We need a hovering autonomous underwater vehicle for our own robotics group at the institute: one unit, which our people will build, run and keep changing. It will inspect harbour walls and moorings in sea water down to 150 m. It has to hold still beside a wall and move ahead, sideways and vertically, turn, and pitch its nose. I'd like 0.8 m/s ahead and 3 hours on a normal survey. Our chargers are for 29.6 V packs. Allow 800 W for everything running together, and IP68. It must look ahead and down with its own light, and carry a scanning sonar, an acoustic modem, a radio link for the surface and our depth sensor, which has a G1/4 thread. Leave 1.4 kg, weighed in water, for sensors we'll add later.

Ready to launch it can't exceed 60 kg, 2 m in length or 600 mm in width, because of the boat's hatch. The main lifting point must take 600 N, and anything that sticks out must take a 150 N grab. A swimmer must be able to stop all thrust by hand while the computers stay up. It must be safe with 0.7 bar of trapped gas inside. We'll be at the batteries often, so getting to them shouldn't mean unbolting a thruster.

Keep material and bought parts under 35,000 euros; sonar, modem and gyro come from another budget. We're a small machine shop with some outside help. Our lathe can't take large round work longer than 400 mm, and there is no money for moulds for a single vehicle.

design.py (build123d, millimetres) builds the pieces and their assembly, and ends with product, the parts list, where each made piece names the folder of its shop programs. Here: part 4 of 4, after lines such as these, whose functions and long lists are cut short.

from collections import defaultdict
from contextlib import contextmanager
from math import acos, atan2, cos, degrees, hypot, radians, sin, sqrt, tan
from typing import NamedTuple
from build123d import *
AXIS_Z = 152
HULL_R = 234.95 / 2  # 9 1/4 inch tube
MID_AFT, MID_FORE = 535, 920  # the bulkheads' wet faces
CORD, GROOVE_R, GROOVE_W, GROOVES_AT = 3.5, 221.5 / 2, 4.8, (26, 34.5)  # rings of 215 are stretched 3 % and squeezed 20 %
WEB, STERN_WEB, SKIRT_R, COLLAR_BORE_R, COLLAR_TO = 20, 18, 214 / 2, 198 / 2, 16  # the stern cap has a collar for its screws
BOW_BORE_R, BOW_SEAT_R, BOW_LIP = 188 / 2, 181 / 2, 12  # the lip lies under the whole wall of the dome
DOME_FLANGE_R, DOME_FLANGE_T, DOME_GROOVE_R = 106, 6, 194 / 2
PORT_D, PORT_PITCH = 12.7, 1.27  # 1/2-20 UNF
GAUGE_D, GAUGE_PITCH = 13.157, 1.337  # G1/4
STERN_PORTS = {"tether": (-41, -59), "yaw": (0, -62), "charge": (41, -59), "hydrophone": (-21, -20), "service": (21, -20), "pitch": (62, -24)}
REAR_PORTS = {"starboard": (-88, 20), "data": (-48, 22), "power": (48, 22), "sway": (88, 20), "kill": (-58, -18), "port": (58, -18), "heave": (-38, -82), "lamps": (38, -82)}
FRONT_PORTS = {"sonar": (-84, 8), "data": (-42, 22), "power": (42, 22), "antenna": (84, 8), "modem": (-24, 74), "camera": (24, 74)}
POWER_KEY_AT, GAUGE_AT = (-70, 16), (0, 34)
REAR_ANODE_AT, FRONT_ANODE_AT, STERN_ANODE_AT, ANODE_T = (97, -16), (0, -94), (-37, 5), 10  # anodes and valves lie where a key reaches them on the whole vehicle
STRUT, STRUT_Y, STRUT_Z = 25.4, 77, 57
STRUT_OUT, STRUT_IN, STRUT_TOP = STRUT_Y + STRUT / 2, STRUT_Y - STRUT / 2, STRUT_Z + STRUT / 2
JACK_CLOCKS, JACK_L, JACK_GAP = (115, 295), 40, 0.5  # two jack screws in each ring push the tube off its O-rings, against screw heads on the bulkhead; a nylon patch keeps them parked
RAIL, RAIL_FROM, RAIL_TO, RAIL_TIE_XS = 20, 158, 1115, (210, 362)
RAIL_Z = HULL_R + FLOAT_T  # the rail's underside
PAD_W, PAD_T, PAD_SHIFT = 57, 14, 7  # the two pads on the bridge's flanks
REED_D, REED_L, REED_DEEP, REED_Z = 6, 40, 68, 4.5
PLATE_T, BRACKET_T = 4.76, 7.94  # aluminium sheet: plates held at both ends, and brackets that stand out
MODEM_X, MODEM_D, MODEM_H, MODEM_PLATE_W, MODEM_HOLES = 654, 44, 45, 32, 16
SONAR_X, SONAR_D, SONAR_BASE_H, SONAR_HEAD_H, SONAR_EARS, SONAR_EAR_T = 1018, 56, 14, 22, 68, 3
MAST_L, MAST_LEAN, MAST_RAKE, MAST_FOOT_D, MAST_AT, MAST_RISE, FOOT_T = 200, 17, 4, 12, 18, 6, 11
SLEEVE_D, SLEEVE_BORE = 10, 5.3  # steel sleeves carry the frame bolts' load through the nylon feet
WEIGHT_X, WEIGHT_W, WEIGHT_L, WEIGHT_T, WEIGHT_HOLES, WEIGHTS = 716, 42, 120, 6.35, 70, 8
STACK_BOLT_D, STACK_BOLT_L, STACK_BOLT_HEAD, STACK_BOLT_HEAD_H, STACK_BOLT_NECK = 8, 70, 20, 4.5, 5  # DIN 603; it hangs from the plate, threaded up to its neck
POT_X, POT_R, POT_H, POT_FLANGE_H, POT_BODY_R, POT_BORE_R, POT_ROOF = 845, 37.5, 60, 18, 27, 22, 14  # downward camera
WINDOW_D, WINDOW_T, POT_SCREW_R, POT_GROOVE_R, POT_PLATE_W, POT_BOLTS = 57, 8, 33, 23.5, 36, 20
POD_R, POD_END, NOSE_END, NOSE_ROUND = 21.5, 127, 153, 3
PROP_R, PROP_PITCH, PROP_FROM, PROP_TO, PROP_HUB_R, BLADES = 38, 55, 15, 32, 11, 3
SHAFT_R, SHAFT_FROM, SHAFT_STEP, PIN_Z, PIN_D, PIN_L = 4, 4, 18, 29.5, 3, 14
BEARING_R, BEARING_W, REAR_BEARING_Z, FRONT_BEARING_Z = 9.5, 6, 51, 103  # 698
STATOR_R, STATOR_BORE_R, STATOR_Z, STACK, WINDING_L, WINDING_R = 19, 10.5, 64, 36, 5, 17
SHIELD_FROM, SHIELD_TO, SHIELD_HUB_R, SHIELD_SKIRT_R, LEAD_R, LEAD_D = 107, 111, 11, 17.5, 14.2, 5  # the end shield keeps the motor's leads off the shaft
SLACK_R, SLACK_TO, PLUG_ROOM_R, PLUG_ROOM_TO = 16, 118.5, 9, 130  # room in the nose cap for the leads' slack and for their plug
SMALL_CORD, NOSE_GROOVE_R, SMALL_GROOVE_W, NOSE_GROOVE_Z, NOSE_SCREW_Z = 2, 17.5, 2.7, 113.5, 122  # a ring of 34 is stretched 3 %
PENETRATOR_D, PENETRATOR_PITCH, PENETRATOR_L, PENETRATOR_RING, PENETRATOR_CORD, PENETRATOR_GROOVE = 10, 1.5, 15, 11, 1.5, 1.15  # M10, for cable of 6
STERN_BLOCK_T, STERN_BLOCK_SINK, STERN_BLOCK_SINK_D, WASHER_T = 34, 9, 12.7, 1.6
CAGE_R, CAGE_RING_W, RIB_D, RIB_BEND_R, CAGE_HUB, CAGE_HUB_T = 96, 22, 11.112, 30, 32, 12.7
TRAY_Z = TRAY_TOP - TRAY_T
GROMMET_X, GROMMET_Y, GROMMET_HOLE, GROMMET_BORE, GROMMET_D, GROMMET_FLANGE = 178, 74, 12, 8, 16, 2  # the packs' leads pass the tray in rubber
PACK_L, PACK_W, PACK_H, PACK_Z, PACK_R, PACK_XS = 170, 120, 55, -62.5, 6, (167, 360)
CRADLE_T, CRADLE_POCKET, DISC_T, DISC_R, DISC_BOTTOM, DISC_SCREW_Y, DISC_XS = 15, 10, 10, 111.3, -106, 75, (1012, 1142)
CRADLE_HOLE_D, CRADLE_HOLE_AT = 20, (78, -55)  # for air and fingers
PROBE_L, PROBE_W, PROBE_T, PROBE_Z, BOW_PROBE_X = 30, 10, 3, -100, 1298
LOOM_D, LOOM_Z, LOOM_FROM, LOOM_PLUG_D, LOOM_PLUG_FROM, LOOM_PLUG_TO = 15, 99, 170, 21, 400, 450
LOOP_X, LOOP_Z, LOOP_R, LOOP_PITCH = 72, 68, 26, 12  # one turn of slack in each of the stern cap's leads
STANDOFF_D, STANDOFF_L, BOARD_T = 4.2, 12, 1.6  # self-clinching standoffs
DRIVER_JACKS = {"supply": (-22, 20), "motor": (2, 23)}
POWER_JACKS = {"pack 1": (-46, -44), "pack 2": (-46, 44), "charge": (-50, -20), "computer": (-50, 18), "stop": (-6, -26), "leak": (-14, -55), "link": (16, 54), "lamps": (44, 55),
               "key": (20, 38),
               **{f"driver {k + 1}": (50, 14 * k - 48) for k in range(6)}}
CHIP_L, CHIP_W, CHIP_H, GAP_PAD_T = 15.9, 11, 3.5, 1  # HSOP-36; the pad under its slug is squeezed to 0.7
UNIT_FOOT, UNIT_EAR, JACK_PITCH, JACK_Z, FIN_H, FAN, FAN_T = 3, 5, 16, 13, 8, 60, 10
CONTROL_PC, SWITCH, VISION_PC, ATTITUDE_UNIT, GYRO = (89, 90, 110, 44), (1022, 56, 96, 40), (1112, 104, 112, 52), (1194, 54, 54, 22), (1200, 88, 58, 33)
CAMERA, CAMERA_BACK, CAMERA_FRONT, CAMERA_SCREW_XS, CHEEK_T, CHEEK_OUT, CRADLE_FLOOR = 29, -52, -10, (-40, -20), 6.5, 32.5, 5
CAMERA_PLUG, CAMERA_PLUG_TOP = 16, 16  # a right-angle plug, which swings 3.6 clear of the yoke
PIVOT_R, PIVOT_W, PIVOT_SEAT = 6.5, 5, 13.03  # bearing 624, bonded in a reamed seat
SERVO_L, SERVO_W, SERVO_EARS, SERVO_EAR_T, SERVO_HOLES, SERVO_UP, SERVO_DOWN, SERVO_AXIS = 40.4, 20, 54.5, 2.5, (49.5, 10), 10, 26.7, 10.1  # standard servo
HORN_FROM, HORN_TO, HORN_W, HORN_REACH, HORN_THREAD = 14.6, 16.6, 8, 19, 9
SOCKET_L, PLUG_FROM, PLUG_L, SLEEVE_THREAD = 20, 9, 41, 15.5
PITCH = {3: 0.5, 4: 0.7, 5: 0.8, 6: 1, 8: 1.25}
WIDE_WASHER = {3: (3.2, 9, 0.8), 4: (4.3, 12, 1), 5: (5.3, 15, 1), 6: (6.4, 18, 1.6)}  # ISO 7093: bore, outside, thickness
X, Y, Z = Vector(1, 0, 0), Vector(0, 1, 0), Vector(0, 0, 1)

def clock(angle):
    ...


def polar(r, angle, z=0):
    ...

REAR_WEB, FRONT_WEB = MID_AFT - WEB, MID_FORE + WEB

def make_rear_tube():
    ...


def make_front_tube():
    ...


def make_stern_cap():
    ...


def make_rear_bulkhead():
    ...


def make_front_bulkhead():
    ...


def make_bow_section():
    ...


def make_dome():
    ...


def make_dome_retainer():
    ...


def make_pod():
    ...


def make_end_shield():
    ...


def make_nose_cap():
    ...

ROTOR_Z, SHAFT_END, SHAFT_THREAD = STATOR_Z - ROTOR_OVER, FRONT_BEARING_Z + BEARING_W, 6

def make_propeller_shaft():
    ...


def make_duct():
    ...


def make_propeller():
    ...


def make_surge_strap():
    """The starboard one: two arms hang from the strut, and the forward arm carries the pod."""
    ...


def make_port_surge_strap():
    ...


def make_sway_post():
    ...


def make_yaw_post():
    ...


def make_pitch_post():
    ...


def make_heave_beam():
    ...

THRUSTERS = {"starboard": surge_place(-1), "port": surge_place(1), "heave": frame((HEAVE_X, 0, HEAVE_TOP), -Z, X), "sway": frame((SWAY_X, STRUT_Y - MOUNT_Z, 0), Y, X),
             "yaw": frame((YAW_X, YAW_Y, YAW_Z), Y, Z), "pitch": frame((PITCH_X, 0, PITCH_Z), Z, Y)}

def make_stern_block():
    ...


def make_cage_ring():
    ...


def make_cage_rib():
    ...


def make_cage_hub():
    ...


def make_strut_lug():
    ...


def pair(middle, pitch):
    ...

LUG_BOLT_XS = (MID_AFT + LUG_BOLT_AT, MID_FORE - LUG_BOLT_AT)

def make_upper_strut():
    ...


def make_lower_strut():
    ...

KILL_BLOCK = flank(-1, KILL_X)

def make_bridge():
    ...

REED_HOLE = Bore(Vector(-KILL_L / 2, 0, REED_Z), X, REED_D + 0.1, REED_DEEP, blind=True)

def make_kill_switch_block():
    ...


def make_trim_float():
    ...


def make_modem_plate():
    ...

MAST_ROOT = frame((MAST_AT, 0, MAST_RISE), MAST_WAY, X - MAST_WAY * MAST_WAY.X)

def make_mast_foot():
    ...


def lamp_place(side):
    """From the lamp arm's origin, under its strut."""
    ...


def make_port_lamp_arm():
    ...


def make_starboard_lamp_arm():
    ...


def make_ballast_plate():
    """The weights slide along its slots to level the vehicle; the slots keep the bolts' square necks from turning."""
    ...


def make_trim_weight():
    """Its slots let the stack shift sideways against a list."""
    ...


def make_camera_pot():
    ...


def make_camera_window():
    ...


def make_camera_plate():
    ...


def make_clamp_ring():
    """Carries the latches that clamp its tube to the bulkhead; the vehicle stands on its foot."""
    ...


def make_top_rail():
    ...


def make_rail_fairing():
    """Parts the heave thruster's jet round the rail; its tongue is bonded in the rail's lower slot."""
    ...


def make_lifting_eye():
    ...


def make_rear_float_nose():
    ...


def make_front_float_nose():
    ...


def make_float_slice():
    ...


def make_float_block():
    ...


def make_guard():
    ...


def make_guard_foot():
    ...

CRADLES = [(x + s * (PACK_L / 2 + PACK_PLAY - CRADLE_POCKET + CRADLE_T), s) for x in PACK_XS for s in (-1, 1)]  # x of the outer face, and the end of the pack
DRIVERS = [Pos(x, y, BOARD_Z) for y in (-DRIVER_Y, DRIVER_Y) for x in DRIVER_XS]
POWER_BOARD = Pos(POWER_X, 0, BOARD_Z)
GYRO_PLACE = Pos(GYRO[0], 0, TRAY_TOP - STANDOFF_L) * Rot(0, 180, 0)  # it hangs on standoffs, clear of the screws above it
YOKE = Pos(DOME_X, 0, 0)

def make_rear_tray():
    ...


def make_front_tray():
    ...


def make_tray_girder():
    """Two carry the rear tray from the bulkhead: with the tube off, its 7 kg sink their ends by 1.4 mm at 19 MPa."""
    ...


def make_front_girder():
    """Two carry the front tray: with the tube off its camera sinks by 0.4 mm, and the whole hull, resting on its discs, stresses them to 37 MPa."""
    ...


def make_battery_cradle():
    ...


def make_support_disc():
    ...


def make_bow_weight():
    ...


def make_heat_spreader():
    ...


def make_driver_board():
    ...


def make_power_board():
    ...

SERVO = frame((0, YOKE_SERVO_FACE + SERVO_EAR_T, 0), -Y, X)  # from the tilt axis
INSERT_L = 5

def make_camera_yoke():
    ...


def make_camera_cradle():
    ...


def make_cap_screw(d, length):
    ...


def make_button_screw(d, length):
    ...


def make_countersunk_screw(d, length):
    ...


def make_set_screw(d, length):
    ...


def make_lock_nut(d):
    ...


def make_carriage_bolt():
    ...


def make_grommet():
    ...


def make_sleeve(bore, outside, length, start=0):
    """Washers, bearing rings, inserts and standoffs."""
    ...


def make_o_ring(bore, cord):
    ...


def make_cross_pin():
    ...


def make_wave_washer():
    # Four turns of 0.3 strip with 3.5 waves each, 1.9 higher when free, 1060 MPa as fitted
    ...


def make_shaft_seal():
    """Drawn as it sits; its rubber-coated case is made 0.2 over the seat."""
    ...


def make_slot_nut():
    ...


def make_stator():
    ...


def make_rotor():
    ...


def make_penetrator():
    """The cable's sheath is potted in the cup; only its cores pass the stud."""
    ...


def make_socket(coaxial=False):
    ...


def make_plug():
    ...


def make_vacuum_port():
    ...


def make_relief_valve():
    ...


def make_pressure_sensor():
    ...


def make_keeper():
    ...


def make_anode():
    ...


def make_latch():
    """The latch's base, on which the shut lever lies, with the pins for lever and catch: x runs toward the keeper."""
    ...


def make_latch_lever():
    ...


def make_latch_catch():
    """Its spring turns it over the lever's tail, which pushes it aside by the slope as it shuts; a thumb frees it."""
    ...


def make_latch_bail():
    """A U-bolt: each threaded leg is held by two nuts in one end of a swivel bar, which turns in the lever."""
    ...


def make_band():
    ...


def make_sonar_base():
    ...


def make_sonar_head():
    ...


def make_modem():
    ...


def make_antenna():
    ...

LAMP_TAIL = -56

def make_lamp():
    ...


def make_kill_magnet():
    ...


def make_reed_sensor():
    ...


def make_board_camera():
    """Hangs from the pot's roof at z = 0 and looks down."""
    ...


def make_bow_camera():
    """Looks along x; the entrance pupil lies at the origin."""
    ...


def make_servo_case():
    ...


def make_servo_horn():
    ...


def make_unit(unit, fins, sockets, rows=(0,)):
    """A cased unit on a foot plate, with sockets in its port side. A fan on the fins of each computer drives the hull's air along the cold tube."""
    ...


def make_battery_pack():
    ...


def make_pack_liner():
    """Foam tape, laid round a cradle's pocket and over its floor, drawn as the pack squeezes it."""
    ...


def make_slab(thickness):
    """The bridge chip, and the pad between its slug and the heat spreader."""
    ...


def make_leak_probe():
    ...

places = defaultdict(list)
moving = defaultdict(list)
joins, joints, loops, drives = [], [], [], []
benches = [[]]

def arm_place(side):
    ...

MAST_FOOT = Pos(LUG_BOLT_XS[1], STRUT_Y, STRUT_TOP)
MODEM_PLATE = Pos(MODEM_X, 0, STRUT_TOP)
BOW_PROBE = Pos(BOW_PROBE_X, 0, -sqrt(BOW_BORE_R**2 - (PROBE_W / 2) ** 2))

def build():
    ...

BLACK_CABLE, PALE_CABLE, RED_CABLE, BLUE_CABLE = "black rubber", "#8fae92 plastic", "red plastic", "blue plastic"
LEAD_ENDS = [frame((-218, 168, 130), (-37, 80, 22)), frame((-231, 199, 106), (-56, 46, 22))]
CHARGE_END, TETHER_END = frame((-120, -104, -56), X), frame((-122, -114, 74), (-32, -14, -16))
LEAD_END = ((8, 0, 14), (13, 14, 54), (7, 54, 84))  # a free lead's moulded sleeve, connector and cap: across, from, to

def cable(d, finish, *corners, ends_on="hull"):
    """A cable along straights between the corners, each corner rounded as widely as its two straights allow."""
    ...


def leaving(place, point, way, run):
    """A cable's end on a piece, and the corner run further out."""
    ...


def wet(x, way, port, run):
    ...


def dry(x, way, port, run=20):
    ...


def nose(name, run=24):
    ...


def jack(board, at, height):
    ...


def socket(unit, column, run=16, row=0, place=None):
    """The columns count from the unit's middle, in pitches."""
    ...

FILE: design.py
def wet_cables():
    rear = lambda name, run: wet(MID_AFT, X, REAR_PORTS[name], run)
    front = lambda name, run: wet(MID_FORE, -X, FRONT_PORTS[name], run)
    stern = lambda name, run: wet(0, -X, STERN_PORTS[name], run)
    lamp = lambda side: leaving(arm_place(side) * lamp_place(side), (0, 0, LAMP_TAIL), -Z, 20)[::-1]
    on_hull = lambda x, angle, lift: X * x + clock(angle) * (HULL_R + lift)
    on_block = lambda *points: [(KILL_BLOCK * Pos(x, y, PAD_T + z)).position for x, y, z in points]
    lead = lambda k: leaving(LEAD_ENDS[k], (0, 0, 0), -Z, 40)[::-1]
    return [
        cable(10, BLACK_CABLE, *rear("power", 30), (665, 44, 38), (785, 42, 38), *front("power", 40)[::-1]),
        cable(7, BLACK_CABLE, *rear("data", 22), (648, -40, 54), (775, -36, 54), *front("data", 35)[::-1]),
        cable(6, BLACK_CABLE, *rear("starboard", 20), (640, -86, 41), (802, -86, 41), (832, -108, -4), (872, -118, -34), (926, -124, -34), *nose("starboard")),
        cable(6, BLACK_CABLE, *rear("port", 45), (670, 54, -33), (790, 54, -33), (818, 104, -20), (865, 120, -45), (926, 134, -47), *nose("port")),
        cable(6, BLACK_CABLE, *rear("sway", 30), (646, 132, 14), *nose("sway", 27)),
        cable(6, BLACK_CABLE, *rear("heave", 38), (623, -18, -122), *nose("heave", 48)),
        cable(4, BLACK_CABLE, *rear("kill", 22), (626, -57, 30), (630, -58, 98), *leaving(KILL_BLOCK, REED_HOLE.at + X * (REED_DEEP - REED_L), -X, 50)[::-1]),
        # A thin wire hangs along the rear hull; it bonds the stern cap to the frame, and unplugs at the ring.
        cable(2, BLACK_CABLE, (LUG_BOLT_XS[0], -STRUT_Y - 5, STRUT_TOP + 1), (556, -98, 72), *[on_hull(*at) for at in (
            (537, 62, 6), (507, 72, 13), (475, 78, 13), (440, 80, 2), (407, 82, 2), (364, 93, 3), (333, 110, 4), (307, 118, 12), (265, 118, 23), (220, 118, 15), (190, 124, 5), (140, 138, 3),
            (-8, 146, 3))], (-44, -52, -96), (-36, -14, -100), (-PLATE_T - 1, 0, -CAGE_R - 5)),
        # Both lamps' leads are moulded into one plug.
        cable(5, BLACK_CABLE, *rear("lamps", 38), (623, 48, -120), (560, 58, -120), (530, 116, -96), (504, 150, -72), *lamp(1)),
        cable(5, BLACK_CABLE, *rear("lamps", 38), (623, 26, -134), (560, -50, -132), (530, -116, -96), (504, -150, -72), *lamp(-1)),
        cable(5, BLACK_CABLE, *front("sonar", 22), (842, -52, 50), (852, -48, 98), (905, -42, 112), (906, -106, 76), (944, -104, 76), (943, -58, 116), (956, -50, 162),
              *leaving(Pos(SONAR_X, 0, RAIL_Z + RAIL), polar(SONAR_D / 2 + 10, 215, SONAR_BASE_H / 2), polar(1, 215), 22)[::-1]),
        cable(5, BLACK_CABLE, *front("modem", 42), *leaving(MODEM_PLATE, (MODEM_D / 2 + 8, 0, BRACKET_T + 12), X, 60)[::-1]),
        cable(6, BLACK_CABLE, *front("camera", 27), *leaving(Pos(POT_X, 0, -STRUT_TOP), (0, 0, POT_H + PENETRATOR_L), Z, 16)[::-1]),
        cable(4, PALE_CABLE, *front("antenna", 22), (838, 106, 30), (846, 110, 84), (905, 118, 92), (952, 112, 92), (952, 84, 106),
              *leaving(MAST_FOOT * MAST_ROOT, (MAST_FOOT_D / 2, 0, 30), X, 16)[::-1]),  # coaxial
        # A loop for a gloved hand on the kill magnet, and a cord that keeps it on the rail, too short to reach a propeller
        cable(3, BLACK_CABLE, *on_block((0, 0, 7), (20, 0, 7), (34, -20, 9), (20, -54, 10), (-20, -54, 10), (-34, -20, 9), (-20, 0, 7), (0, 0, 7))),
        cable(2, BLACK_CABLE, *on_block((-8, 0, 7), (-50, 10, 6)), (690, -48, 134), (716, -26, 144), (726, -RAIL / 2, RAIL_Z + RAIL / 2)),
        # The stern's leads carry their slack in loops round the cage.
        cable(11, BLACK_CABLE, *stern("charge", 44), (-132, 122, -14), (-192, 108, 24), (-262, 74, 12), (-300, 0, 0), (-268, -50, -18), (-222, -80, -42), (-152, -104, -56), CHARGE_END.position),
        cable(6, PALE_CABLE, *stern("tether", 84), (-176, -66, -22), (-244, -42, 6), (-252, -8, 76), (-242, 52, 106), (-192, 124, 112), (-137, 146, 112), (-80, 118, 112), (-38, 48, 112),
              (-36, -16, 110), (-60, -72, 106), (-90, -100, 90), TETHER_END.position),
        cable(6, BLACK_CABLE, *stern("yaw", 70), (-150, -52, -100), (-215, -66, -80), (-305, -22, -44), (-326, 14, -30), (-296, 40, -24), (-232, 66, -8), (-165, 84, -22), (-140, 112, 10),
              *nose("yaw", 24)),
        cable(6, BLACK_CABLE, *stern("pitch", 16), (-90, 46, -38), (-142, 44, -38), (-178, 62, -20), (-186, 62, 40), (-140, 56, 82), (-84, 40, 84), (-70, -20, 66), (-130, -42, 62), (-166, -34, 88),
              *nose("pitch", 28)),
        cable(4, BLACK_CABLE, *stern("service", 18), (-70, 40, 2), (-70, 92, 2), (-72, 76, 50), (-110, 8, 76), (-160, 18, 84), *lead(0)),
        cable(4, BLACK_CABLE, *stern("hydrophone", 14), (-86, -16, -36), (-140, -18, -36), (-164, -30, -20), (-226, -40, 22), (-244, 20, 26), (-214, 52, 34), (-148, 84, 44), (-160, 122, 62), *lead(1)),
        # The stern block insulates: wires under the screws' heads bond both posts to the stern's anode
        *[cable(1.5, BLACK_CABLE, (-ANODE_T - 1, STERN_ANODE_AT[0], STERN_ANODE_AT[1] + 5), (-24, -36, 14), (-42, -30, 18), *way) for way in (
            ((-44, 30, 12), (-44, 48, 14)), ((-44, -4, 34), (-44, 13, 42)))],
        cable(4, PALE_CABLE, (-76, 81, 83), (-58, 102, 98), (-16, 89, 104), (23, 35, 126), (30, -51, 134), (-1, -91, 116), (-30, -86, 86), (-36, -73, 73)),  # a hand line between two ribs
        *[cable(d, BLACK_CABLE, *leaving(place, (0, 0, start), Z, end - start)) for place in LEAD_ENDS for d, start, end in LEAD_END],
        *[cable(d, BLACK_CABLE, *leaving(place, Vector(), Z, length)) for place, d, length in ((CHARGE_END, 15, 34), (TETHER_END, 11, 30))],  # their plugs, under blanking caps
    ]


def dry_cables():
    power = lambda name, height: jack(POWER_BOARD, POWER_JACKS[name], height)
    driver = lambda k, name, height: jack(DRIVERS[k], DRIVER_JACKS[name], height)
    rear = lambda name, run=20: dry(REAR_WEB, -X, REAR_PORTS[name], run)
    stern = lambda name, run=18: dry(WEB, X, STERN_PORTS[name], run)
    front = lambda name, run=18: dry(FRONT_WEB, X, FRONT_PORTS[name], run)
    vision = lambda k, run, row=0: socket(VISION_PC, k - 2.5, run, row)[::-1]
    servo = [*leaving(YOKE * SERVO, (SERVO_AXIS, 0, 4 - SERVO_DOWN), X, 10), (1340, 69, 20), (1284, 69, 20), (1230, 80, -9), *vision(4, 28)]
    control = lambda column, run: socket(CONTROL_PC, column, run, 1)
    in_pod = lambda place, *points: [(place * Pos(p)).position for p in points]
    coil = [(0, LEAD_R, STATOR_Z + STACK + WINDING_L), (0, LEAD_R, SLACK_TO - 2), *[polar(LEAD_R, a, SLACK_TO - 4) for a in range(150, 400, 60)], polar(6.5, 90, SLACK_TO - 4)]

    def pack_lead(k, side):
        """From the pack's socket along its side, the second through the cradles' holes, and up through a grommet."""
        (y, z), top = CRADLE_HOLE_AT, 34
        return [*leaving(Pos(PACK_XS[k] - 40, side * PACK_W / 2, z), Vector(), Y * side, y - PACK_W / 2), (GROMMET_X, side * y, z),
                *[(GROMMET_X, side * GROMMET_Y, height) for height in (TRAY_Z - 6, top)], *power(f"pack {k + 1}", top)[::-1]]

    def loom(k, y, z, lane):
        """From a lane over the boards up to the loom's plug, aft along the tube's crown, and round one turn of slack; lane counts the turns from the middle."""
        off, side, top = polar(5 * bool(k), 60 * k), lane * LOOP_PITCH - 3, LOOP_Z + LOOP_R
        turn = [(LOOP_X + a * LOOP_R, side + 2 * n, LOOP_Z + b * LOOP_R) for n, (a, b) in enumerate(((-1, 1), (-1, -1), (1, -1), (1, 1)))]
        return [(LOOM_PLUG_TO + 26, y, z), (LOOM_PLUG_TO + 26, off.X, LOOM_Z + off.Y), (LOOM_FROM - 14, off.X, LOOM_Z + off.Y), (LOOP_X + 2 * LOOP_R, side, top), *turn, (LOOP_X - 38, side + 6, top)]

    return [
        # Each motor's leads lie in one turn of slack behind its end shield, and end in a keyed plug in the nose cap.
        *[cable(2, RED_CABLE, *in_pod(place, *coil)) for place in THRUSTERS.values()],
        *[cable(d, BLACK_CABLE, *in_pod(place, (0, 0, start), (0, 0, end))) for place in THRUSTERS.values()
          for d, start, end in ((12, SHIELD_TO + 1, PLUG_ROOM_TO - 0.5), (4, PLUG_ROOM_TO - 0.5, NOSE_END + PENETRATOR_L))],
        cable(3, BLUE_CABLE, (POT_X, 0, POT_H - POT_ROOF - STRUT_TOP - 8), (POT_X, 0, POT_H + PENETRATOR_L - STRUT_TOP)),
        cable(6, RED_CABLE, *pack_lead(0, -1)),
        cable(6, RED_CABLE, *pack_lead(1, 1)),
        *[cable(5, RED_CABLE, *power(f"driver {k + 1}", height), *[(282, 2, height)] * (k == 3), *driver(k, "supply", height)[::-1]) for k, height in enumerate((10, 22, 34, 10, 26, 38))],
        cable(5, BLACK_CABLE, *driver(0, "motor", 12), (330, -44, 12), (400, -46, 30), (497, -40, 30), (497, -40, -40), *rear("heave", 18)),
        cable(5, BLACK_CABLE, *driver(2, "motor", 16), (468, -84, 18), *rear("starboard", 22)),
        cable(5, BLACK_CABLE, *driver(5, "motor", 20), *rear("sway", 26)),
        cable(5, BLACK_CABLE, *driver(4, "motor", 34), (497, 60, 34), *rear("port", 18)),
        cable(5, RED_CABLE, *power("link", 52), (300, 44, 54), (440, 44, 50), *rear("power", 34)),
        cable(3, BLACK_CABLE, *power("stop", 50), (300, -62, 50), (502, -60, 40), *rear("kill", 13)),
        cable(4, BLACK_CABLE, *power("lamps", 14), (280, 76, 10), (440, 77, 0), (502, 76, 0), (502, 72, -34), (500, 54, -64), *rear("lamps", 15)),
        cable(2, BLUE_CABLE, *power("leak", 16), (230, -74, 8), (440, -76, -14), (497, -74, -14), (497, -72, -36), (480, -62, -70), (457, -34, PROBE_Z + 6), (CRADLES[3][0] + 1.5, -PROBE_L / 2, PROBE_Z)),
        cable(2, BLUE_CABLE, *power("leak", 16), (150, -74, 8), (60, -74, -14), (34, -80, -14), (34, -78, -36), (40, -74, -60), (66, -32, PROBE_Z), (CRADLES[0][0] - 1.5, -PROBE_L / 2, PROBE_Z)),
        cable(4, RED_CABLE, *power("computer", 30), (144, 76, 24), *control(2, 23)[::-1]),
        cable(4, BLUE_CABLE, *control(1, 22), (112, 74, 50), (200, 58, 62), (400, 56, 58), (462, -30, 46), *rear("data", 26)),
        # The stern cap's seven leads are laced into a loom that is clipped along the tube's crown, and comes away with the tube.
        # Its keyed plug lies just inside the tube's mouth, where a hand reaches it once the tube is drawn back by 150.
        # Aft of the last clip each lead has a turn of slack, which lets the cap stand 120 clear of the tube while its headers are plugged.
        cable(LOOM_D, BLACK_CABLE, (LOOM_FROM, 0, LOOM_Z), (LOOM_PLUG_FROM, 0, LOOM_Z)),
        cable(LOOM_PLUG_D, BLACK_CABLE, (LOOM_PLUG_FROM, 0, LOOM_Z), (LOOM_PLUG_TO, 0, LOOM_Z)),
        cable(5, BLACK_CABLE, *driver(1, "motor", 58), *loom(3, -15, 58, 0), *stern("yaw", 16)),
        cable(5, BLACK_CABLE, *driver(3, "motor", 44), (340, 66, 46), (380, 70, 68), (420, 24, 66), *loom(6, 22, 64, 3), (34, 62, 40), *stern("pitch", 16)),
        cable(5, RED_CABLE, *power("charge", 64), (230, -4, 64), *loom(0, -4, 64, 2), (34, 41, 40), *stern("charge", 16)),
        cable(4, RED_CABLE, *power("key", 66), (290, 8, 66), *loom(4, 6, 66, -3), (34, -70, 50), *dry(WEB, X, POWER_KEY_AT, 14)),
        cable(4, BLUE_CABLE, *control(0, 22), (120, 66, 58), (190, 18, 72), *loom(5, 13, 72, -2), (34, -41, 40), *stern("tether", 14)),
        cable(3, BLUE_CABLE, *control(-1, 20), (80, 66, 56), (120, 56, 66), (170, -22, 74), *loom(2, -22, 72, -1), (34, -21, 40), *stern("hydrophone", 14)),
        cable(3, BLUE_CABLE, *control(-2, 18), (58, 68, 66), (170, 40, 78), *loom(1, 30, 76, 1), (34, 21, 40), *stern("service", 14)),
        cable(5, RED_CABLE, *front("power")[::-1], (1000, 60, 34), (1040, 84, 30), *vision(0, 34, 1)),
        cable(4, BLUE_CABLE, *front("data")[::-1], (978, 20, 8), (980, 77, 7), *socket(SWITCH, -1, 31, 1)[::-1]),
        cable(3, BLUE_CABLE, *front("camera")[::-1], (966, 66, 40), (968, 70, -9), *socket(SWITCH, -1, 24)[::-1]),
        cable(3, RED_CABLE, *socket(SWITCH, 0, 34), *vision(1, 26)),
        cable(3, BLUE_CABLE, *socket(SWITCH, 1, 22), *vision(0, 14)),
        *[cable(3, BLACK_CABLE, *start, (1010, y, height), (VISION_PC[0] + (k - 2.5) * JACK_PITCH, 74, height), *vision(k, 20, 1)) for start, y, height, k in (
            (front("antenna")[::-1], 62, 48, 1), (dry(FRONT_WEB, X, GAUGE_AT)[::-1], 14, 48, 2), (front("sonar")[::-1], -36, 48, 3), (front("modem", 30)[::-1], -50, 54, 4))],
        cable(3, BLACK_CABLE, *socket(ATTITUDE_UNIT, 0, 44), *vision(5, 15)),
        cable(3, BLACK_CABLE, *socket(GYRO, 0, 36, place=GYRO_PLACE), (1168, 66, -46), (1162, 86, -38), (1158, 86, -6), *vision(3, 30)),
        # The front hull's three probes share one input; the lead from the bow is clipped along the tube's crown and unplugs at its mouth.
        cable(2, BLUE_CABLE, (DISC_XS[0] - DISC_T / 2 - 1.5, PROBE_L / 2, PROBE_Z), (1001, 34, PROBE_Z), (998, 88, -40), (1000, 88, -14), (1030, 88, -14), *vision(2, 34)),
        cable(2, BLUE_CABLE, (DISC_XS[1] + DISC_T / 2 + 1.5, PROBE_L / 2, PROBE_Z), (1152, 34, PROBE_Z), (1154, 88, -40), (1154, 88, -14), (1124, 88, -14), *vision(2, 34)),
        cable(2, BLUE_CABLE, *leaving(BOW_PROBE, (-PROBE_L / 2, 0, PROBE_T / 2), -X, 14), *[X * x + clock(a) * (BOW_BORE_R - 1) for x, a in ((1258, 150), (1246, 120), (1234, 90), (1222, 60), (1210, 30))],
              (1170, -12, 86), (1150, -4, 108), (1000, 0, 108), (996, 24, 76), (1060, 86, 54), (1100, 92, 14), *vision(2, 34)),
        *[cable(1.4, finish, *[Vector(p) + Z * lift for p in servo]) for finish, lift in ((BLACK_CABLE, -1.5), (RED_CABLE, 0), (BLUE_CABLE, 1.5))],
        cable(4, BLUE_CABLE, *socket(SWITCH, 1, 18, 1), (1040, 62, 36), (1036, 36, 36), (1030, 24, 84), (1170, 4, 74), (1205, 0, 36), (1236, 0, 56), *leaving(YOKE, (CAMERA_BACK - CAMERA_PLUG / 2, 0, CAMERA_PLUG_TOP), Z, 30)[::-1], ends_on="camera tilt"),
    ]


# ---------------------------------------------------------------- product
HULL, GREY, BRIGHT, BLACK = "#7f8460 anodised", "#5d665c anodised", "aluminium", "black anodised"
FOAM, BLACK_PLASTIC, POWDER = "#93a592 plastic", "black plastic", "black paint"
MOTOR_UNIT = "frameless brushless motor 38 x 36, bore 10, 29.6 V 4 A, 0.2 N m, 4500 rpm, Hall sensors"
SERVO_UNIT = "digital servo 40 x 20 with single-arm horn, 6 V, 180 deg, 2 N m"
SONAR_UNIT = "scanning sonar 675 kHz with stepper drive, 12 V 4 W, 360 deg, 300 m"
PLUG_UNIT = "wet-mateable cable plug with locking sleeve, keyed, 8 contacts, 300 V 10 A"
LATCH_UNIT = "adjustable toggle latch 71 x 27 with sprung safety catch, U-bolt M3 with adjusting and lock nuts, stainless, 1300 N"
STANDARDS = {"Cap screw": "ISO4762", "Button screw": "ISO7380", "Countersunk screw": "ISO10642", "Set screw": "ISO4026", "Lock nut": "ISO10511"}


def copies(name, piece):
    return [place * piece for place in places[name]]


def made(name, material, finish, **words):
    return {name: {"folder": name.lower().replace(" ", "_"), "material": material, "finish": finish, **words}}


def bought(name, material, finish, grams, threads=None):
    return {"bought": name, "material": material, "finish": finish, "grams": grams, **({"threads": threads} if threads else {})}


def stainless(name):
    return {"bought": name, "material": "stainless steel 316", "finish": "stainless steel"}


def nitrile(name):
    return {"bought": name, "material": "rubber NBR", "finish": "black rubber"}


def thread(male, d, pitch, start, end, x=0):
    return {"male": male, "d": d, "pitch": pitch, "from": [x, 0, start], "to": [x, 0, end]}


if __name__ == "__main__":
    build()
    assembly = Compound(children=[
        *copies("Rear tube", make_rear_tube()),  # Rear tube
        *copies("Front tube", make_front_tube()),  # Front tube
        *copies("Bow section", make_bow_section()),  # Bow section
        *copies("Stern cap", make_stern_cap()),  # Stern cap
        *copies("Rear bulkhead", make_rear_bulkhead()),  # Rear bulkhead
        *copies("Front bulkhead", make_front_bulkhead()),  # Front bulkhead
        *copies("Dome", make_dome()),  # Dome
        *copies("Dome retainer", make_dome_retainer()),  # Dome retainer
        *copies("Clamp ring", make_clamp_ring()),  # Clamp ring
        *copies("Upper strut", make_upper_strut()),  # Upper strut
        *copies("Lower strut", make_lower_strut()),  # Lower strut
        *copies("Strut lug", make_strut_lug()),  # Strut lug
        *copies("Bridge", make_bridge()),  # Bridge
        *copies("Top rail", make_top_rail()),  # Top rail
        *copies("Rail fairing", make_rail_fairing()),  # Rail fairing
        *copies("Lifting eye", make_lifting_eye()),  # Lifting eye
        *copies("Rear float nose", make_rear_float_nose()),  # Rear float nose
        *copies("Front float nose", make_front_float_nose()),  # Front float nose
        *copies("Float slice", make_float_slice()),  # Float slice
        *copies("Float block", make_float_block()),  # Float block
        *copies("Trim float", make_trim_float()),  # Trim float
        *copies("Guard", make_guard()),  # Guard
        *copies("Guard foot", make_guard_foot()),  # Guard foot
        *copies("Pod", make_pod()),  # Pod
        *copies("End shield", make_end_shield()),  # End shield
        *copies("Nose cap", make_nose_cap()),  # Nose cap
        *copies("Propeller shaft", make_propeller_shaft()),  # Propeller shaft
        *copies("Duct", make_duct()),  # Duct
        *copies("Propeller", make_propeller()),  # Propeller
        *copies("Surge strap", make_surge_strap()),  # Surge strap
        *copies("Port surge strap", make_port_surge_strap()),  # Port surge strap
        *copies("Sway post", make_sway_post()),  # Sway post
        *copies("Yaw post", make_yaw_post()),  # Yaw post
        *copies("Pitch post", make_pitch_post()),  # Pitch post
        *copies("Heave beam", make_heave_beam()),  # Heave beam
        *copies("Stern block", make_stern_block()),  # Stern block
        *copies("Cage ring", make_cage_ring()),  # Cage ring
        *copies("Cage rib", make_cage_rib()),  # Cage rib
        *copies("Cage hub", make_cage_hub()),  # Cage hub
        *copies("Kill switch block", make_kill_switch_block()),  # Kill switch block
        *copies("Modem plate", make_modem_plate()),  # Modem plate
        *copies("Mast foot", make_mast_foot()),  # Mast foot
        *copies("Port lamp arm", make_port_lamp_arm()),  # Port lamp arm
        *copies("Starboard lamp arm", make_starboard_lamp_arm()),  # Starboard lamp arm
        *copies("Ballast plate", make_ballast_plate()),  # Ballast plate
        *copies("Trim weight", make_trim_weight()),  # Trim weight
        *copies("Camera pot", make_camera_pot()),  # Camera pot
        *copies("Camera window", make_camera_window()),  # Camera window
        *copies("Camera plate", make_camera_plate()),  # Camera plate
        *copies("Rear tray", make_rear_tray()),  # Rear tray
        *copies("Tray girder", make_tray_girder()),  # Tray girder
        *copies("Front tray", make_front_tray()),  # Front tray
        *copies("Front girder", make_front_girder()),  # Front girder
        *copies("Battery cradle", make_battery_cradle()),  # Battery cradle
        *copies("Support disc", make_support_disc()),  # Support disc
        *copies("Bow weight", make_bow_weight()),  # Bow weight
        *copies("Heat spreader", make_heat_spreader()),  # Heat spreader
        *copies("Driver board", make_driver_board()),  # Driver board
        *copies("Power board", make_power_board()),  # Power board
        *copies("Camera yoke", make_camera_yoke()),  # Camera yoke
        *copies("Camera cradle", make_camera_cradle()),  # Camera cradle
        *copies("Stator", make_stator()),  # Stator
        *copies("Rotor", make_rotor()),  # Rotor
        *copies("Bearing 698 inner ring", make_sleeve(2 * SHAFT_R, 11.5, BEARING_W)),  # Bearing 698 inner ring
        *copies("Bearing 698 outer ring", make_sleeve(12, 2 * BEARING_R, BEARING_W)),  # Bearing 698 outer ring
        *copies("Shaft seal", make_shaft_seal()),  # Shaft seal
        *copies("Cross pin", make_cross_pin()),  # Cross pin
        *copies("Washer M6", make_sleeve(6.4, 12, WASHER_T)),  # Washer M6
        *copies("Washer M8", make_sleeve(8.4, 16, WASHER_T)),  # Washer M8
        *copies("Lead bush", make_sleeve(LEAD_D - 1, LEAD_D, SHIELD_TO - SHIELD_FROM)),  # Lead bush
        *copies("Foot sleeve", make_sleeve(SLEEVE_BORE, SLEEVE_D, FOOT_T)),  # Foot sleeve
        *copies("Wide washer M3", make_sleeve(*WIDE_WASHER[3])),  # Wide washer M3
        *copies("Wide washer M4", make_sleeve(*WIDE_WASHER[4])),  # Wide washer M4
        *copies("Wide washer M5", make_sleeve(*WIDE_WASHER[5])),  # Wide washer M5
        *copies("Wide washer M6", make_sleeve(*WIDE_WASHER[6])),  # Wide washer M6
        *copies("Wave washer", make_wave_washer()),  # Wave washer
        *copies("Nose O-ring", make_o_ring(2 * NOSE_GROOVE_R, SMALL_CORD)),  # Nose O-ring
        *copies("Window O-ring", make_o_ring(2 * POT_GROOVE_R, SMALL_CORD)),  # Window O-ring
        *copies("Hull O-ring", make_o_ring(2 * GROOVE_R, CORD)),  # Hull O-ring
        *copies("Dome O-ring", make_o_ring(2 * DOME_GROOVE_R, CORD)),  # Dome O-ring
        *copies("Penetrator O-ring", make_o_ring(PENETRATOR_RING, PENETRATOR_CORD)),  # Penetrator O-ring
        *copies("Penetrator", make_penetrator()),  # Penetrator
        *copies("Wet socket", make_socket()),  # Wet socket
        *copies("Wet plug", make_plug()),  # Wet plug
        *copies("Coaxial socket", make_socket(coaxial=True)),  # Coaxial socket
        *copies("Coaxial plug", make_plug()),  # Coaxial plug
        *copies("Stern plug", make_plug()),  # Stern plug
        *copies("Power key", make_plug()),  # Power key
        *copies("Vacuum port", make_vacuum_port()),  # Vacuum port
        *copies("Relief valve", make_relief_valve()),  # Relief valve
        *copies("Pressure sensor", make_pressure_sensor()),  # Pressure sensor
        *copies("Anode", make_anode()),  # Anode
        *copies("Latch", make_latch()),  # Latch
        *copies("Latch lever", make_latch_lever()),  # Latch lever
        *copies("Latch bail", make_latch_bail()),  # Latch bail
        *copies("Latch catch", make_latch_catch()),  # Latch catch
        *copies("Latch keeper", make_keeper()),  # Latch keeper
        *copies("Band clamp", make_band()),  # Band clamp
        *copies("Slot nut", make_slot_nut()),  # Slot nut
        *copies("Sonar base", make_sonar_base()),  # Sonar base
        *copies("Sonar head", make_sonar_head()),  # Sonar head
        *copies("Acoustic modem", make_modem()),  # Acoustic modem
        *copies("Antenna", make_antenna()),  # Antenna
        *copies("Lamp", make_lamp()),  # Lamp
        *copies("Kill magnet", make_kill_magnet()),  # Kill magnet
        *copies("Reed sensor", make_reed_sensor()),  # Reed sensor
        *copies("Downward camera", make_board_camera()),  # Downward camera
        *copies("Bow camera", make_bow_camera()),  # Bow camera
        *copies("Servo case", make_servo_case()),  # Servo case
        *copies("Servo horn", make_servo_horn()),  # Servo horn
        *copies("Bearing 624 inner ring", make_sleeve(4, 6.9, PIVOT_W)),  # Bearing 624 inner ring
        *copies("Bearing 624 outer ring", make_sleeve(7.4, 2 * PIVOT_R, PIVOT_W)),  # Bearing 624 outer ring
        *copies("Battery pack", make_battery_pack()),  # Battery pack
        *copies("Pack liner", make_pack_liner()),  # Pack liner
        *copies("Grommet", make_grommet()),  # Grommet
        *copies("Control computer", make_unit(CONTROL_PC, 9, 5, (1,))),  # Control computer
        *copies("Vision computer", make_unit(VISION_PC, 9, 6, (0, 1))),  # Vision computer
        *copies("Ethernet switch", make_unit(SWITCH, 0, 3, (0, 1))),  # Ethernet switch
        *copies("Attitude unit", make_unit(ATTITUDE_UNIT, 0, 1)),  # Attitude unit
        *copies("Fibre-optic gyro", make_unit(GYRO, 0, 1)),  # Fibre-optic gyro
        *copies("Bridge chip", make_slab(CHIP_H)),  # Bridge chip
        *copies("Gap pad", make_slab(GAP_PAD_T)),  # Gap pad
        *copies("Leak probe", make_leak_probe()),  # Leak probe
        *copies("Standoff", make_sleeve(3, STANDOFF_D, STANDOFF_L)),  # Standoff
        *copies("Insert M3", make_sleeve(3, 4, INSERT_L, -INSERT_L)),  # Insert M3
        *copies("Button screw M4x10", make_button_screw(4, 10)),  # Button screw M4x10
        *copies("Button screw M4x12", make_button_screw(4, 12)),  # Button screw M4x12
        *copies("Button screw M5x12", make_button_screw(5, 12)),  # Button screw M5x12
        *copies("Button screw M5x30", make_button_screw(5, 30)),  # Button screw M5x30
        *copies("Button screw M5x50", make_button_screw(5, 50)),  # Button screw M5x50
        *copies("Cap screw M3x6", make_cap_screw(3, 6)),  # Cap screw M3x6
        *copies("Cap screw M3x8", make_cap_screw(3, 8)),  # Cap screw M3x8
        *copies("Cap screw M3x10", make_cap_screw(3, 10)),  # Cap screw M3x10
        *copies("Cap screw M3x12", make_cap_screw(3, 12)),  # Cap screw M3x12
        *copies("Cap screw M3x16", make_cap_screw(3, 16)),  # Cap screw M3x16
        *copies("Cap screw M3x20", make_cap_screw(3, 20)),  # Cap screw M3x20
        *copies("Cap screw M3x25", make_cap_screw(3, 25)),  # Cap screw M3x25
        *copies("Cap screw M4x8", make_cap_screw(4, 8)),  # Cap screw M4x8
        *copies("Cap screw M4x12", make_cap_screw(4, 12)),  # Cap screw M4x12
        *copies("Cap screw M4x16", make_cap_screw(4, 16)),  # Cap screw M4x16
        *copies("Cap screw M4x20", make_cap_screw(4, 20)),  # Cap screw M4x20
        *copies("Cap screw M4x35", make_cap_screw(4, 35)),  # Cap screw M4x35
        *copies("Cap screw M4x40", make_cap_screw(4, 40)),  # Cap screw M4x40
        *copies("Cap screw M5x12", make_cap_screw(5, 12)),  # Cap screw M5x12
        *copies("Cap screw M5x25", make_cap_screw(5, 25)),  # Cap screw M5x25
        *copies("Cap screw M5x35", make_cap_screw(5, 35)),  # Cap screw M5x35
        *copies("Cap screw M5x40", make_cap_screw(5, 40)),  # Cap screw M5x40
        *copies("Cap screw M5x45", make_cap_screw(5, 45)),  # Cap screw M5x45
        *copies("Cap screw M6x20", make_cap_screw(6, 20)),  # Cap screw M6x20
        *copies("Cap screw M6x45", make_cap_screw(6, 45)),  # Cap screw M6x45
        *copies("Cap screw M8x10", make_cap_screw(8, 10)),  # Cap screw M8x10
        *copies("Carriage bolt", make_carriage_bolt()),  # Carriage bolt
        *copies("Countersunk screw M3x8", make_countersunk_screw(3, 8)),  # Countersunk screw M3x8
        *copies("Countersunk screw M4x12", make_countersunk_screw(4, 12)),  # Countersunk screw M4x12
        *copies("Pole screw M4x8", make_countersunk_screw(4, 8)),  # Pole screw M4x8
        *copies("Set screw M3x6", make_set_screw(3, 6)),  # Set screw M3x6
        *copies("Set screw M5x40", make_set_screw(5, JACK_L)),  # Set screw M5x40
        *copies("Lock nut M3", make_lock_nut(3)),  # Lock nut M3
        *copies("Lock nut M4", make_lock_nut(4)),  # Lock nut M4
        *copies("Lock nut M5", make_lock_nut(5)),  # Lock nut M5
        *copies("Lock nut M6", make_lock_nut(6)),  # Lock nut M6
        *copies("Lock nut M8", make_lock_nut(8)),  # Lock nut M8
    ])

    product = {
        "name": "Hovering autonomous underwater vehicle",
        "yearly": 1,
        "pieces": {
            **made("Rear tube", "aluminium 6061-T6", HULL),

            **made("Front tube", "aluminium 6061-T6", HULL),
            **made("Bow section", "aluminium 6061-T6", HULL),
            **made("Stern cap", "aluminium 6061-T6", HULL),
            **made("Rear bulkhead", "aluminium 6061-T6", HULL),
            **made("Front bulkhead", "aluminium 6061-T6", HULL),
            **made("Dome", "acrylic", "clear"),
            **made("Dome retainer", "aluminium 6061-T6", HULL),
            **made("Clamp ring", "aluminium 6061-T6", GREY),
            **made("Upper strut", "aluminium 6061-T6", BRIGHT),
            **made("Lower strut", "aluminium 6061-T6", GREY),
            **made("Strut lug", "aluminium 6061-T6", BRIGHT),
            **made("Bridge", "aluminium 6061-T6", GREY),
            **made("Top rail", "aluminium 6063-T6", BRIGHT),
            **made("Rail fairing", "PA12", BLACK_PLASTIC),
            **made("Lifting eye", "aluminium 6061-T6", BRIGHT),
            **made("Rear float nose", "foam", FOAM),
            **made("Front float nose", "foam", FOAM),
            **made("Float slice", "foam", FOAM),
            **made("Float block", "foam", FOAM),
            **made("Trim float", "foam", "#8e9a78 plastic"),
            **made("Guard", "acetal (POM)", BLACK_PLASTIC),
            **made("Guard foot", "stainless steel 316", "stainless steel"),
            **made("Pod", "aluminium 6061-T6", BLACK),
            **made("End shield", "aluminium 6061-T6", "aluminium"),
            **made("Nose cap", "aluminium 6061-T6", BLACK),
            **made("Propeller shaft", "stainless steel 316", "stainless steel", threads=[thread(True, SHAFT_THREAD, 1, SHAFT_FROM, PROP_FROM + 1)]),
            **made("Duct", "PA12", BLACK_PLASTIC),
            **made("Propeller", "PA12", BLACK_PLASTIC),
            **made("Surge strap", "aluminium 5052-H32", GREY),
            **made("Port surge strap", "aluminium 5052-H32", GREY),
            **made("Sway post", "aluminium 6061-T6", BLACK),
            **made("Yaw post", "aluminium 6061-T6", BLACK),
            **made("Pitch post", "aluminium 6061-T6", BLACK),
            **made("Heave beam", "aluminium 6061-T6", BLACK),
            **made("Stern block", "acetal (POM)", "white plastic"),
            **made("Cage ring", "aluminium 5052-H32", POWDER),
            **made("Cage rib", "aluminium 5052-H32", POWDER),
            **made("Cage hub", "aluminium 5052-H32", POWDER),
            **made("Kill switch block", "acetal (POM)", "#5a6355 plastic"),
            **made("Modem plate", "aluminium 5052-H32", BRIGHT),
            **made("Mast foot", "PA12", "light grey plastic"),
            **made("Port lamp arm", "PA12", BLACK_PLASTIC),
            **made("Starboard lamp arm", "PA12", BLACK_PLASTIC),
            **made("Ballast plate", "aluminium 5052-H32", BLACK),
            **made("Trim weight", "stainless steel 316", "stainless steel"),
            **made("Camera pot", "aluminium 6061-T6", BLACK),
            **made("Camera window", "acrylic", "clear"),
            **made("Camera plate", "aluminium 5052-H32", BLACK),
            **made("Rear tray", "aluminium 5052-H32", "aluminium"),
            **made("Tray girder", "aluminium 6061-T6", "aluminium"),
            **made("Front tray", "aluminium 5052-H32", "aluminium"),
            **made("Front girder", "aluminium 6061-T6", "aluminium"),
            **made("Battery cradle", "acetal (POM)", "white plastic"),
            **made("Support disc", "acetal (POM)", "white plastic"),
            **made("Bow weight", "mild steel S235", "zinc steel"),
            **made("Heat spreader", "aluminium 6061-T6", "aluminium"),
            **made("Driver board", "FR4", "green"),
            **made("Power board", "FR4", "green"),
            **made("Camera yoke", "PA12", BLACK_PLASTIC),
            **made("Camera cradle", "PA12", BLACK_PLASTIC),
            "Stator": bought(MOTOR_UNIT, "laminated silicon steel, copper", "copper", 185),
            "Rotor": bought(MOTOR_UNIT, "steel ring with neodymium magnets", "nickel", 68),
            "Bearing 698 inner ring": {"bought": "BEARING 698"},
            "Bearing 698 outer ring": {"bought": "BEARING 698"},
            "Shaft seal": bought("rotary shaft seal 8 x 18 x 5, PTFE pressure lip for 25 bar, stainless spring, nbr-coated case", "rubber NBR", "black rubber", 2.5),
            "Cross pin": stainless("ISO2338 3x14"),
            "Washer M6": stainless("ISO7089 M6"),
            "Washer M8": stainless("ISO7089 M8"),
            "Carriage bolt": bought("carriage bolt M8 x 70, DIN 603, fully threaded, A4 stainless", "stainless steel 316", "stainless steel", 31,
                                    [thread(True, STACK_BOLT_D, PITCH[STACK_BOLT_D], -STACK_BOLT_NECK, -STACK_BOLT_L)]),
            "Grommet": bought("rubber grommet for a 12 mm hole, 12 x 8, 1.5 mm panel", "rubber", "black rubber", 0.9) | {"flexible": True},
            "Lead bush": bought("nylon insulating bush 4 x 5 x 4", "PA6", "white plastic", 0.03),
            "Foot sleeve": bought("spacer sleeve 5.3 x 10 x 11", "stainless steel 316", "stainless steel", 5),
            **{f"Wide washer M{d}": bought(f"wide washer ISO 7093, {bore} x {outside} x {t}", "stainless steel 316", "stainless steel", grams)
               for (d, (bore, outside, t)), grams in zip(WIDE_WASHER.items(), (0.35, 0.8, 1.2, 2.8))},
            "Wave washer": bought("multi-turn wave spring 18.6 x 14 x 0.3, free height 4.9, 70 N at 3", "stainless spring steel 17-7PH", "stainless steel", 1.1),
            "Pole screw M4x8": stainless("ISO10642 M4x8") | {"material": "duplex stainless steel 2205"},
            "Nose O-ring": nitrile("ORING 34x2"),
            "Window O-ring": nitrile("ORING 47x2"),
            "Hull O-ring": nitrile("ORING 215x3.5"),
            "Dome O-ring": nitrile("ORING 194x3.5"),
            "Penetrator O-ring": nitrile("ORING 11x1.5"),
            "Penetrator": bought("potted cable penetrator M10 with face seal groove, cable 6 mm", "aluminium 6061-T6", BLACK, 6, [thread(True, PENETRATOR_D, PENETRATOR_PITCH, 0, -12)]),
            "Wet socket": bought("wet-mateable bulkhead socket 1/2-20 UNF with face seal and a keyed header on its dry end, 8 contacts, 300 V 10 A", "stainless steel 316", "dark grey paint", 42,
                                 [thread(True, PORT_D, PORT_PITCH, 0, -WEB), thread(True, SLEEVE_THREAD, 1.5, SOCKET_L, 7)]),
            "Wet plug": bought(PLUG_UNIT, "acetal (POM)", BLACK_PLASTIC, 20, [thread(False, SLEEVE_THREAD, 1.5, 0, SOCKET_L - PLUG_FROM)]),
            "Coaxial socket": bought("underwater coaxial bulkhead socket 1/2-20 UNF with face seal, 50 ohm to 3 GHz, SMA on its dry end", "stainless steel 316", "dark grey paint", 42,
                                     [thread(True, PORT_D, PORT_PITCH, 0, -WEB), thread(True, SLEEVE_THREAD, 1.5, SOCKET_L, 7)]),
            "Coaxial plug": bought("underwater coaxial cable plug with locking sleeve, 50 ohm to 3 GHz", "acetal (POM)", BLACK_PLASTIC, 20,
                                   [thread(False, SLEEVE_THREAD, 1.5, 0, SOCKET_L - PLUG_FROM)]),
            "Stern plug": bought(PLUG_UNIT, "acetal (POM)", "#4a1c18 plastic", 20, [thread(False, SLEEVE_THREAD, 1.5, 0, SOCKET_L - PLUG_FROM)]),
            "Power key": bought("wet-mateable shorting plug with locking sleeve, keyed, 300 V 10 A", "acetal (POM)", BLACK_PLASTIC, 20,
                                [thread(False, SLEEVE_THREAD, 1.5, 0, SOCKET_L - PLUG_FROM)]),
            "Vacuum port": bought("vacuum test port 1/2-20 UNF with sealing cap", "aluminium 6061-T6", BLACK, 16, [thread(True, PORT_D, PORT_PITCH, 0, 2 - WEB)]),
            "Relief valve": bought("pressure relief valve 1/2-20 UNF, opens outward at 0.7 bar", "aluminium 6061-T6", BRIGHT, 17,
                                   [thread(True, PORT_D, PORT_PITCH, 0, 2 - WEB)]),
            "Pressure sensor": bought("pressure sensor G1/4, 0 to 20 bar, 12 V", "stainless steel 316", "stainless steel", 65, [thread(True, GAUGE_D, GAUGE_PITCH, 0, -WEB)]),
            "Anode": bought("zinc disc anode 30 x 10", "zinc", "zinc", 42),
            **{name: bought(LATCH_UNIT, "stainless steel 316", "stainless steel", grams) for name, grams in (("Latch", 6), ("Latch lever", 6), ("Latch bail", 11), ("Latch catch", 0.9))},
            "Latch keeper": bought("latch keeper post M8, neck 14", "stainless steel 316", "stainless steel", 22, [thread(True, 8, 1.25, 0, -9)]),
            "Band clamp": bought("band clamp of strap 22 x 0.8 with T-bolt tensioner, for 235, stainless", "stainless steel 316", "stainless steel", 160) | {"flexible": True},
            "Slot nut": bought("T-slot nut for profile, slot 5, M4, stainless", "stainless steel 316", "stainless steel", 2.4, [thread(False, 4, 0.7, 0.8, -3.7)]),
            "Sonar base": bought(SONAR_UNIT, "aluminium 6061-T6", BLACK, 110),
            "Sonar head": bought(SONAR_UNIT, "polyurethane", BLACK_PLASTIC, 70),
            "Acoustic modem": bought("acoustic modem 24 kHz, 12 V 8 W, 300 m", "aluminium 6061-T6", BLACK, 140, [thread(False, 4, 0.7, 0, 10, x) for x in pair(0, MODEM_HOLES)]),
            "Antenna": bought("potted whip antenna 2.4 GHz, 200 long", "polyurethane", BLACK_PLASTIC, 22),
            "Lamp": bought("underwater LED lamp 20 to 36 V 12 W, 300 m", "aluminium 6061-T6", BLACK, 130),
            "Kill magnet": bought("rubber-coated pull magnet 20 x 24 with lanyard eye", "neodymium in rubber", BLACK_PLASTIC, 18),
            "Reed sensor": bought("potted changeover reed switch 6 x 40, three cores, 100 V 0.25 A", "ABS", BLACK_PLASTIC, 2),
            "Downward camera": bought("board camera 30 x 30 with lens, Ethernet, 12 V 2 W", "aluminium 6061-T6", BLACK, 35),
            "Bow camera": bought("machine vision camera 29 x 29 with wide-angle lens and right-angle Ethernet plug, 12 V 3 W", "aluminium 6061-T6", BLACK, 190,
                                 [thread(False, 3, 0.5, -CAMERA / 2, 7 - CAMERA / 2, x) for x in CAMERA_SCREW_XS]),
            "Servo case": bought(SERVO_UNIT, "pa6, glass-filled", BLACK_PLASTIC, 58),
            "Servo horn": bought(SERVO_UNIT, "aluminium 6061-T6", BRIGHT, 3, [thread(False, 3, 0.5, HORN_TO, HORN_TO - HORN_THREAD)]),
            "Bearing 624 inner ring": {"bought": "BEARING 624"},
            "Bearing 624 outer ring": {"bought": "BEARING 624"},
            "Battery pack": bought("lithium polymer pack 8S 29.6 V 12.5 Ah, with protection board, thermistor and a 40 A fuse behind its XT60 socket", "lithium polymer cells", "blue plastic", 2250),
            "Pack liner": bought("EPDM foam tape 20 x 3", "foam", "black rubber", 3),
            "Control computer": bought("embedded computer with fan, CAN and Ethernet, 12 V 15 W", "aluminium 6063-T6", BLACK, 420),
            "Vision computer": bought("embedded computer with fan, Wi-Fi, serial ports and fused 12 V and 6 V outputs, 9 to 36 V 30 W", "aluminium 6063-T6", BLACK, 700),
            "Ethernet switch": bought("Ethernet switch, 5 ports that pass 12 V on, 12 V 3 W", "steel DC01", "dark blue paint", 150),
            "Attitude unit": bought("attitude and heading unit, 12 V 0.5 W", "aluminium 6061-T6", "orange paint", 55),
            "Fibre-optic gyro": bought("fibre-optic gyro, one axis, 12 V 3 W", "aluminium 6061-T6", "gold", 270),
            "Bridge chip": bought("DRV8332 three-phase bridge IC in HSOP-36, loss 3.5 W", "epoxy on copper", BLACK_PLASTIC, 2),
            "Gap pad": bought("self-adhesive thermal gap pad 16 x 11 x 1, 5 W/m K", "silicone", "light grey plastic", 0.5),
            "Leak probe": bought("leak probe, two-wire", "FR4", "yellow plastic", 2),
            "Standoff": {"bought": "STANDOFF M3x12"},
            "Insert M3": {"bought": "INSERT M3x5"},
            **{name: stainless(f"{STANDARDS[kind]} {name.split()[-1]}") for name in places for kind in STANDARDS if name.startswith(kind)},
        },
        "bodies": {"hull": ["Rear bulkhead-1"], **moving},
        "joins": joins,
        "joints": joints,
        "loops": loops,
        "drives": drives,
        "tools": [{"on": "Ballast plate-1", "at": [WEIGHT_X, 0, AXIS_Z - STRUT_TOP - PLATE_T], "payload_kg": 1.4}],  # in water; a sensor takes the place of the trim weights
        "balances": True,
        # Supply: two packs of 29.6 V and 12.5 Ah (740 Wh, 33.6 V when full), each with a 40 A fuse of its own ahead of its lead, and on its own plug and 30 A 58 V fuse of the power board.
        #   The charge lead, 4 A, has a diode and a 7.5 A fuse.
        # Hotel rail, 29.6 V 3.5 A, fused with 7.5 A and closed by the power key on the stern cap ("key" cable), which is the main switch.
        #   It feeds the link to the front hull ("link" and "power" cables) and a 12 V 3 A converter; and, by a high-side transistor and a 1 A fuse each, the lamps (2 x 12 W, "lamps" cable).
        # 12 V aft: the control computer and its fan ("computer" cable, with CAN, both stop channels and the signals of the lamps and the two rear leak probes).
        #   Its other ports take the "data" link, the tether, the service lead and the hydrophone lead.
        # Motor rails, six of 29.6 V, 4 A and 7 A at peak (42 A in all, 21 A a pack): each has its own 8 A fuse and 50 A transistor on the power board, ahead of its "driver" cable.
        #   The changeover reed switch ("kill" cable, three cores) has its common on ground and works two channels. Its make contact raises ARM, without which every bridge is shut.
        #   Its break contact shorts RUN, without which the six transistors are open. Thrust needs one contact shut and the other open, so the magnet or the power key out,
        #   a cut lead and sea water in lead or plug all stop it; the control computer reads both channels and reports a mismatch. Each driver reports its current over CAN.
        #   Each board drives one motor and reads its three Hall sensors, each through a filter and a clamp, by one cable of eight cores: 2 yaw and 4 pitch through the stern cap;
        #   1 heave, 3 starboard, 5 port and 6 sway through the rear bulkhead. There are no brakes.
        # 12 V 3 A and 6 V 3 A forward, from the vision computer's fused outputs: its fan; the switch, which passes it on to both cameras; sonar and its stepper, modem, gyro, attitude unit,
        #   pressure sensor and, on 6 V, the tilt servo with its potentiometer. Each has a socket of its own, as have the front leak probes and the antenna's 50 ohm coaxial lead.
        # Wet cables are tied to struts and ribs every 100 to 150, clear of the ducts; the ties and the dry cables' plugs are left out
        "cables": wet_cables() + dry_cables(),
        "order": benches[0],
        "show": [
            {"light": True, "seconds": 0.5},
            {"move": {"heave propeller": 1080, "pitch propeller": 1080, "camera tilt": 40}, "seconds": 1.5, "steady": True},
            {"move": {"starboard propeller": 1440, "port propeller": 1440, "sonar": 180, "camera tilt": 0}, "seconds": 1.5, "steady": True},
            {"move": {"sway propeller": 1080, "yaw propeller": 360, "sonar": 360, "camera tilt": -40}, "seconds": 1.5, "steady": True},
            {"move": {"yaw propeller": -720, "starboard propeller": 2160, "port propeller": 720, "camera tilt": 0}, "seconds": 1, "steady": True},
        ],
        "spec": {
            "grams": 60000, "volts": 29.6, "watts": 800, "ip": 68, "run_hours": 3,
            "mates": [["Front bulkhead-1", "G1/4"]],
            "loads": [
                {"in": "Rear tube-1", "bar": 0.7},
                {"on": "Lifting eye-2", "newtons": 600, "way": [0, 0, 1]},
                {"on": "Pod-3", "newtons": 52, "way": [1, 0, 0]},  # peak thrust on a strap
                {"on": "Pod-6", "newtons": 52, "way": [0, 0, 1]},  # and on the longest post
                *[{"on": copy, "newtons": 150, "way": [0, 0, -1]} for copy in ("Duct-3", "Lamp-1", "Cage hub-1")],  # a hand on what stands out
            ],
        },
    }
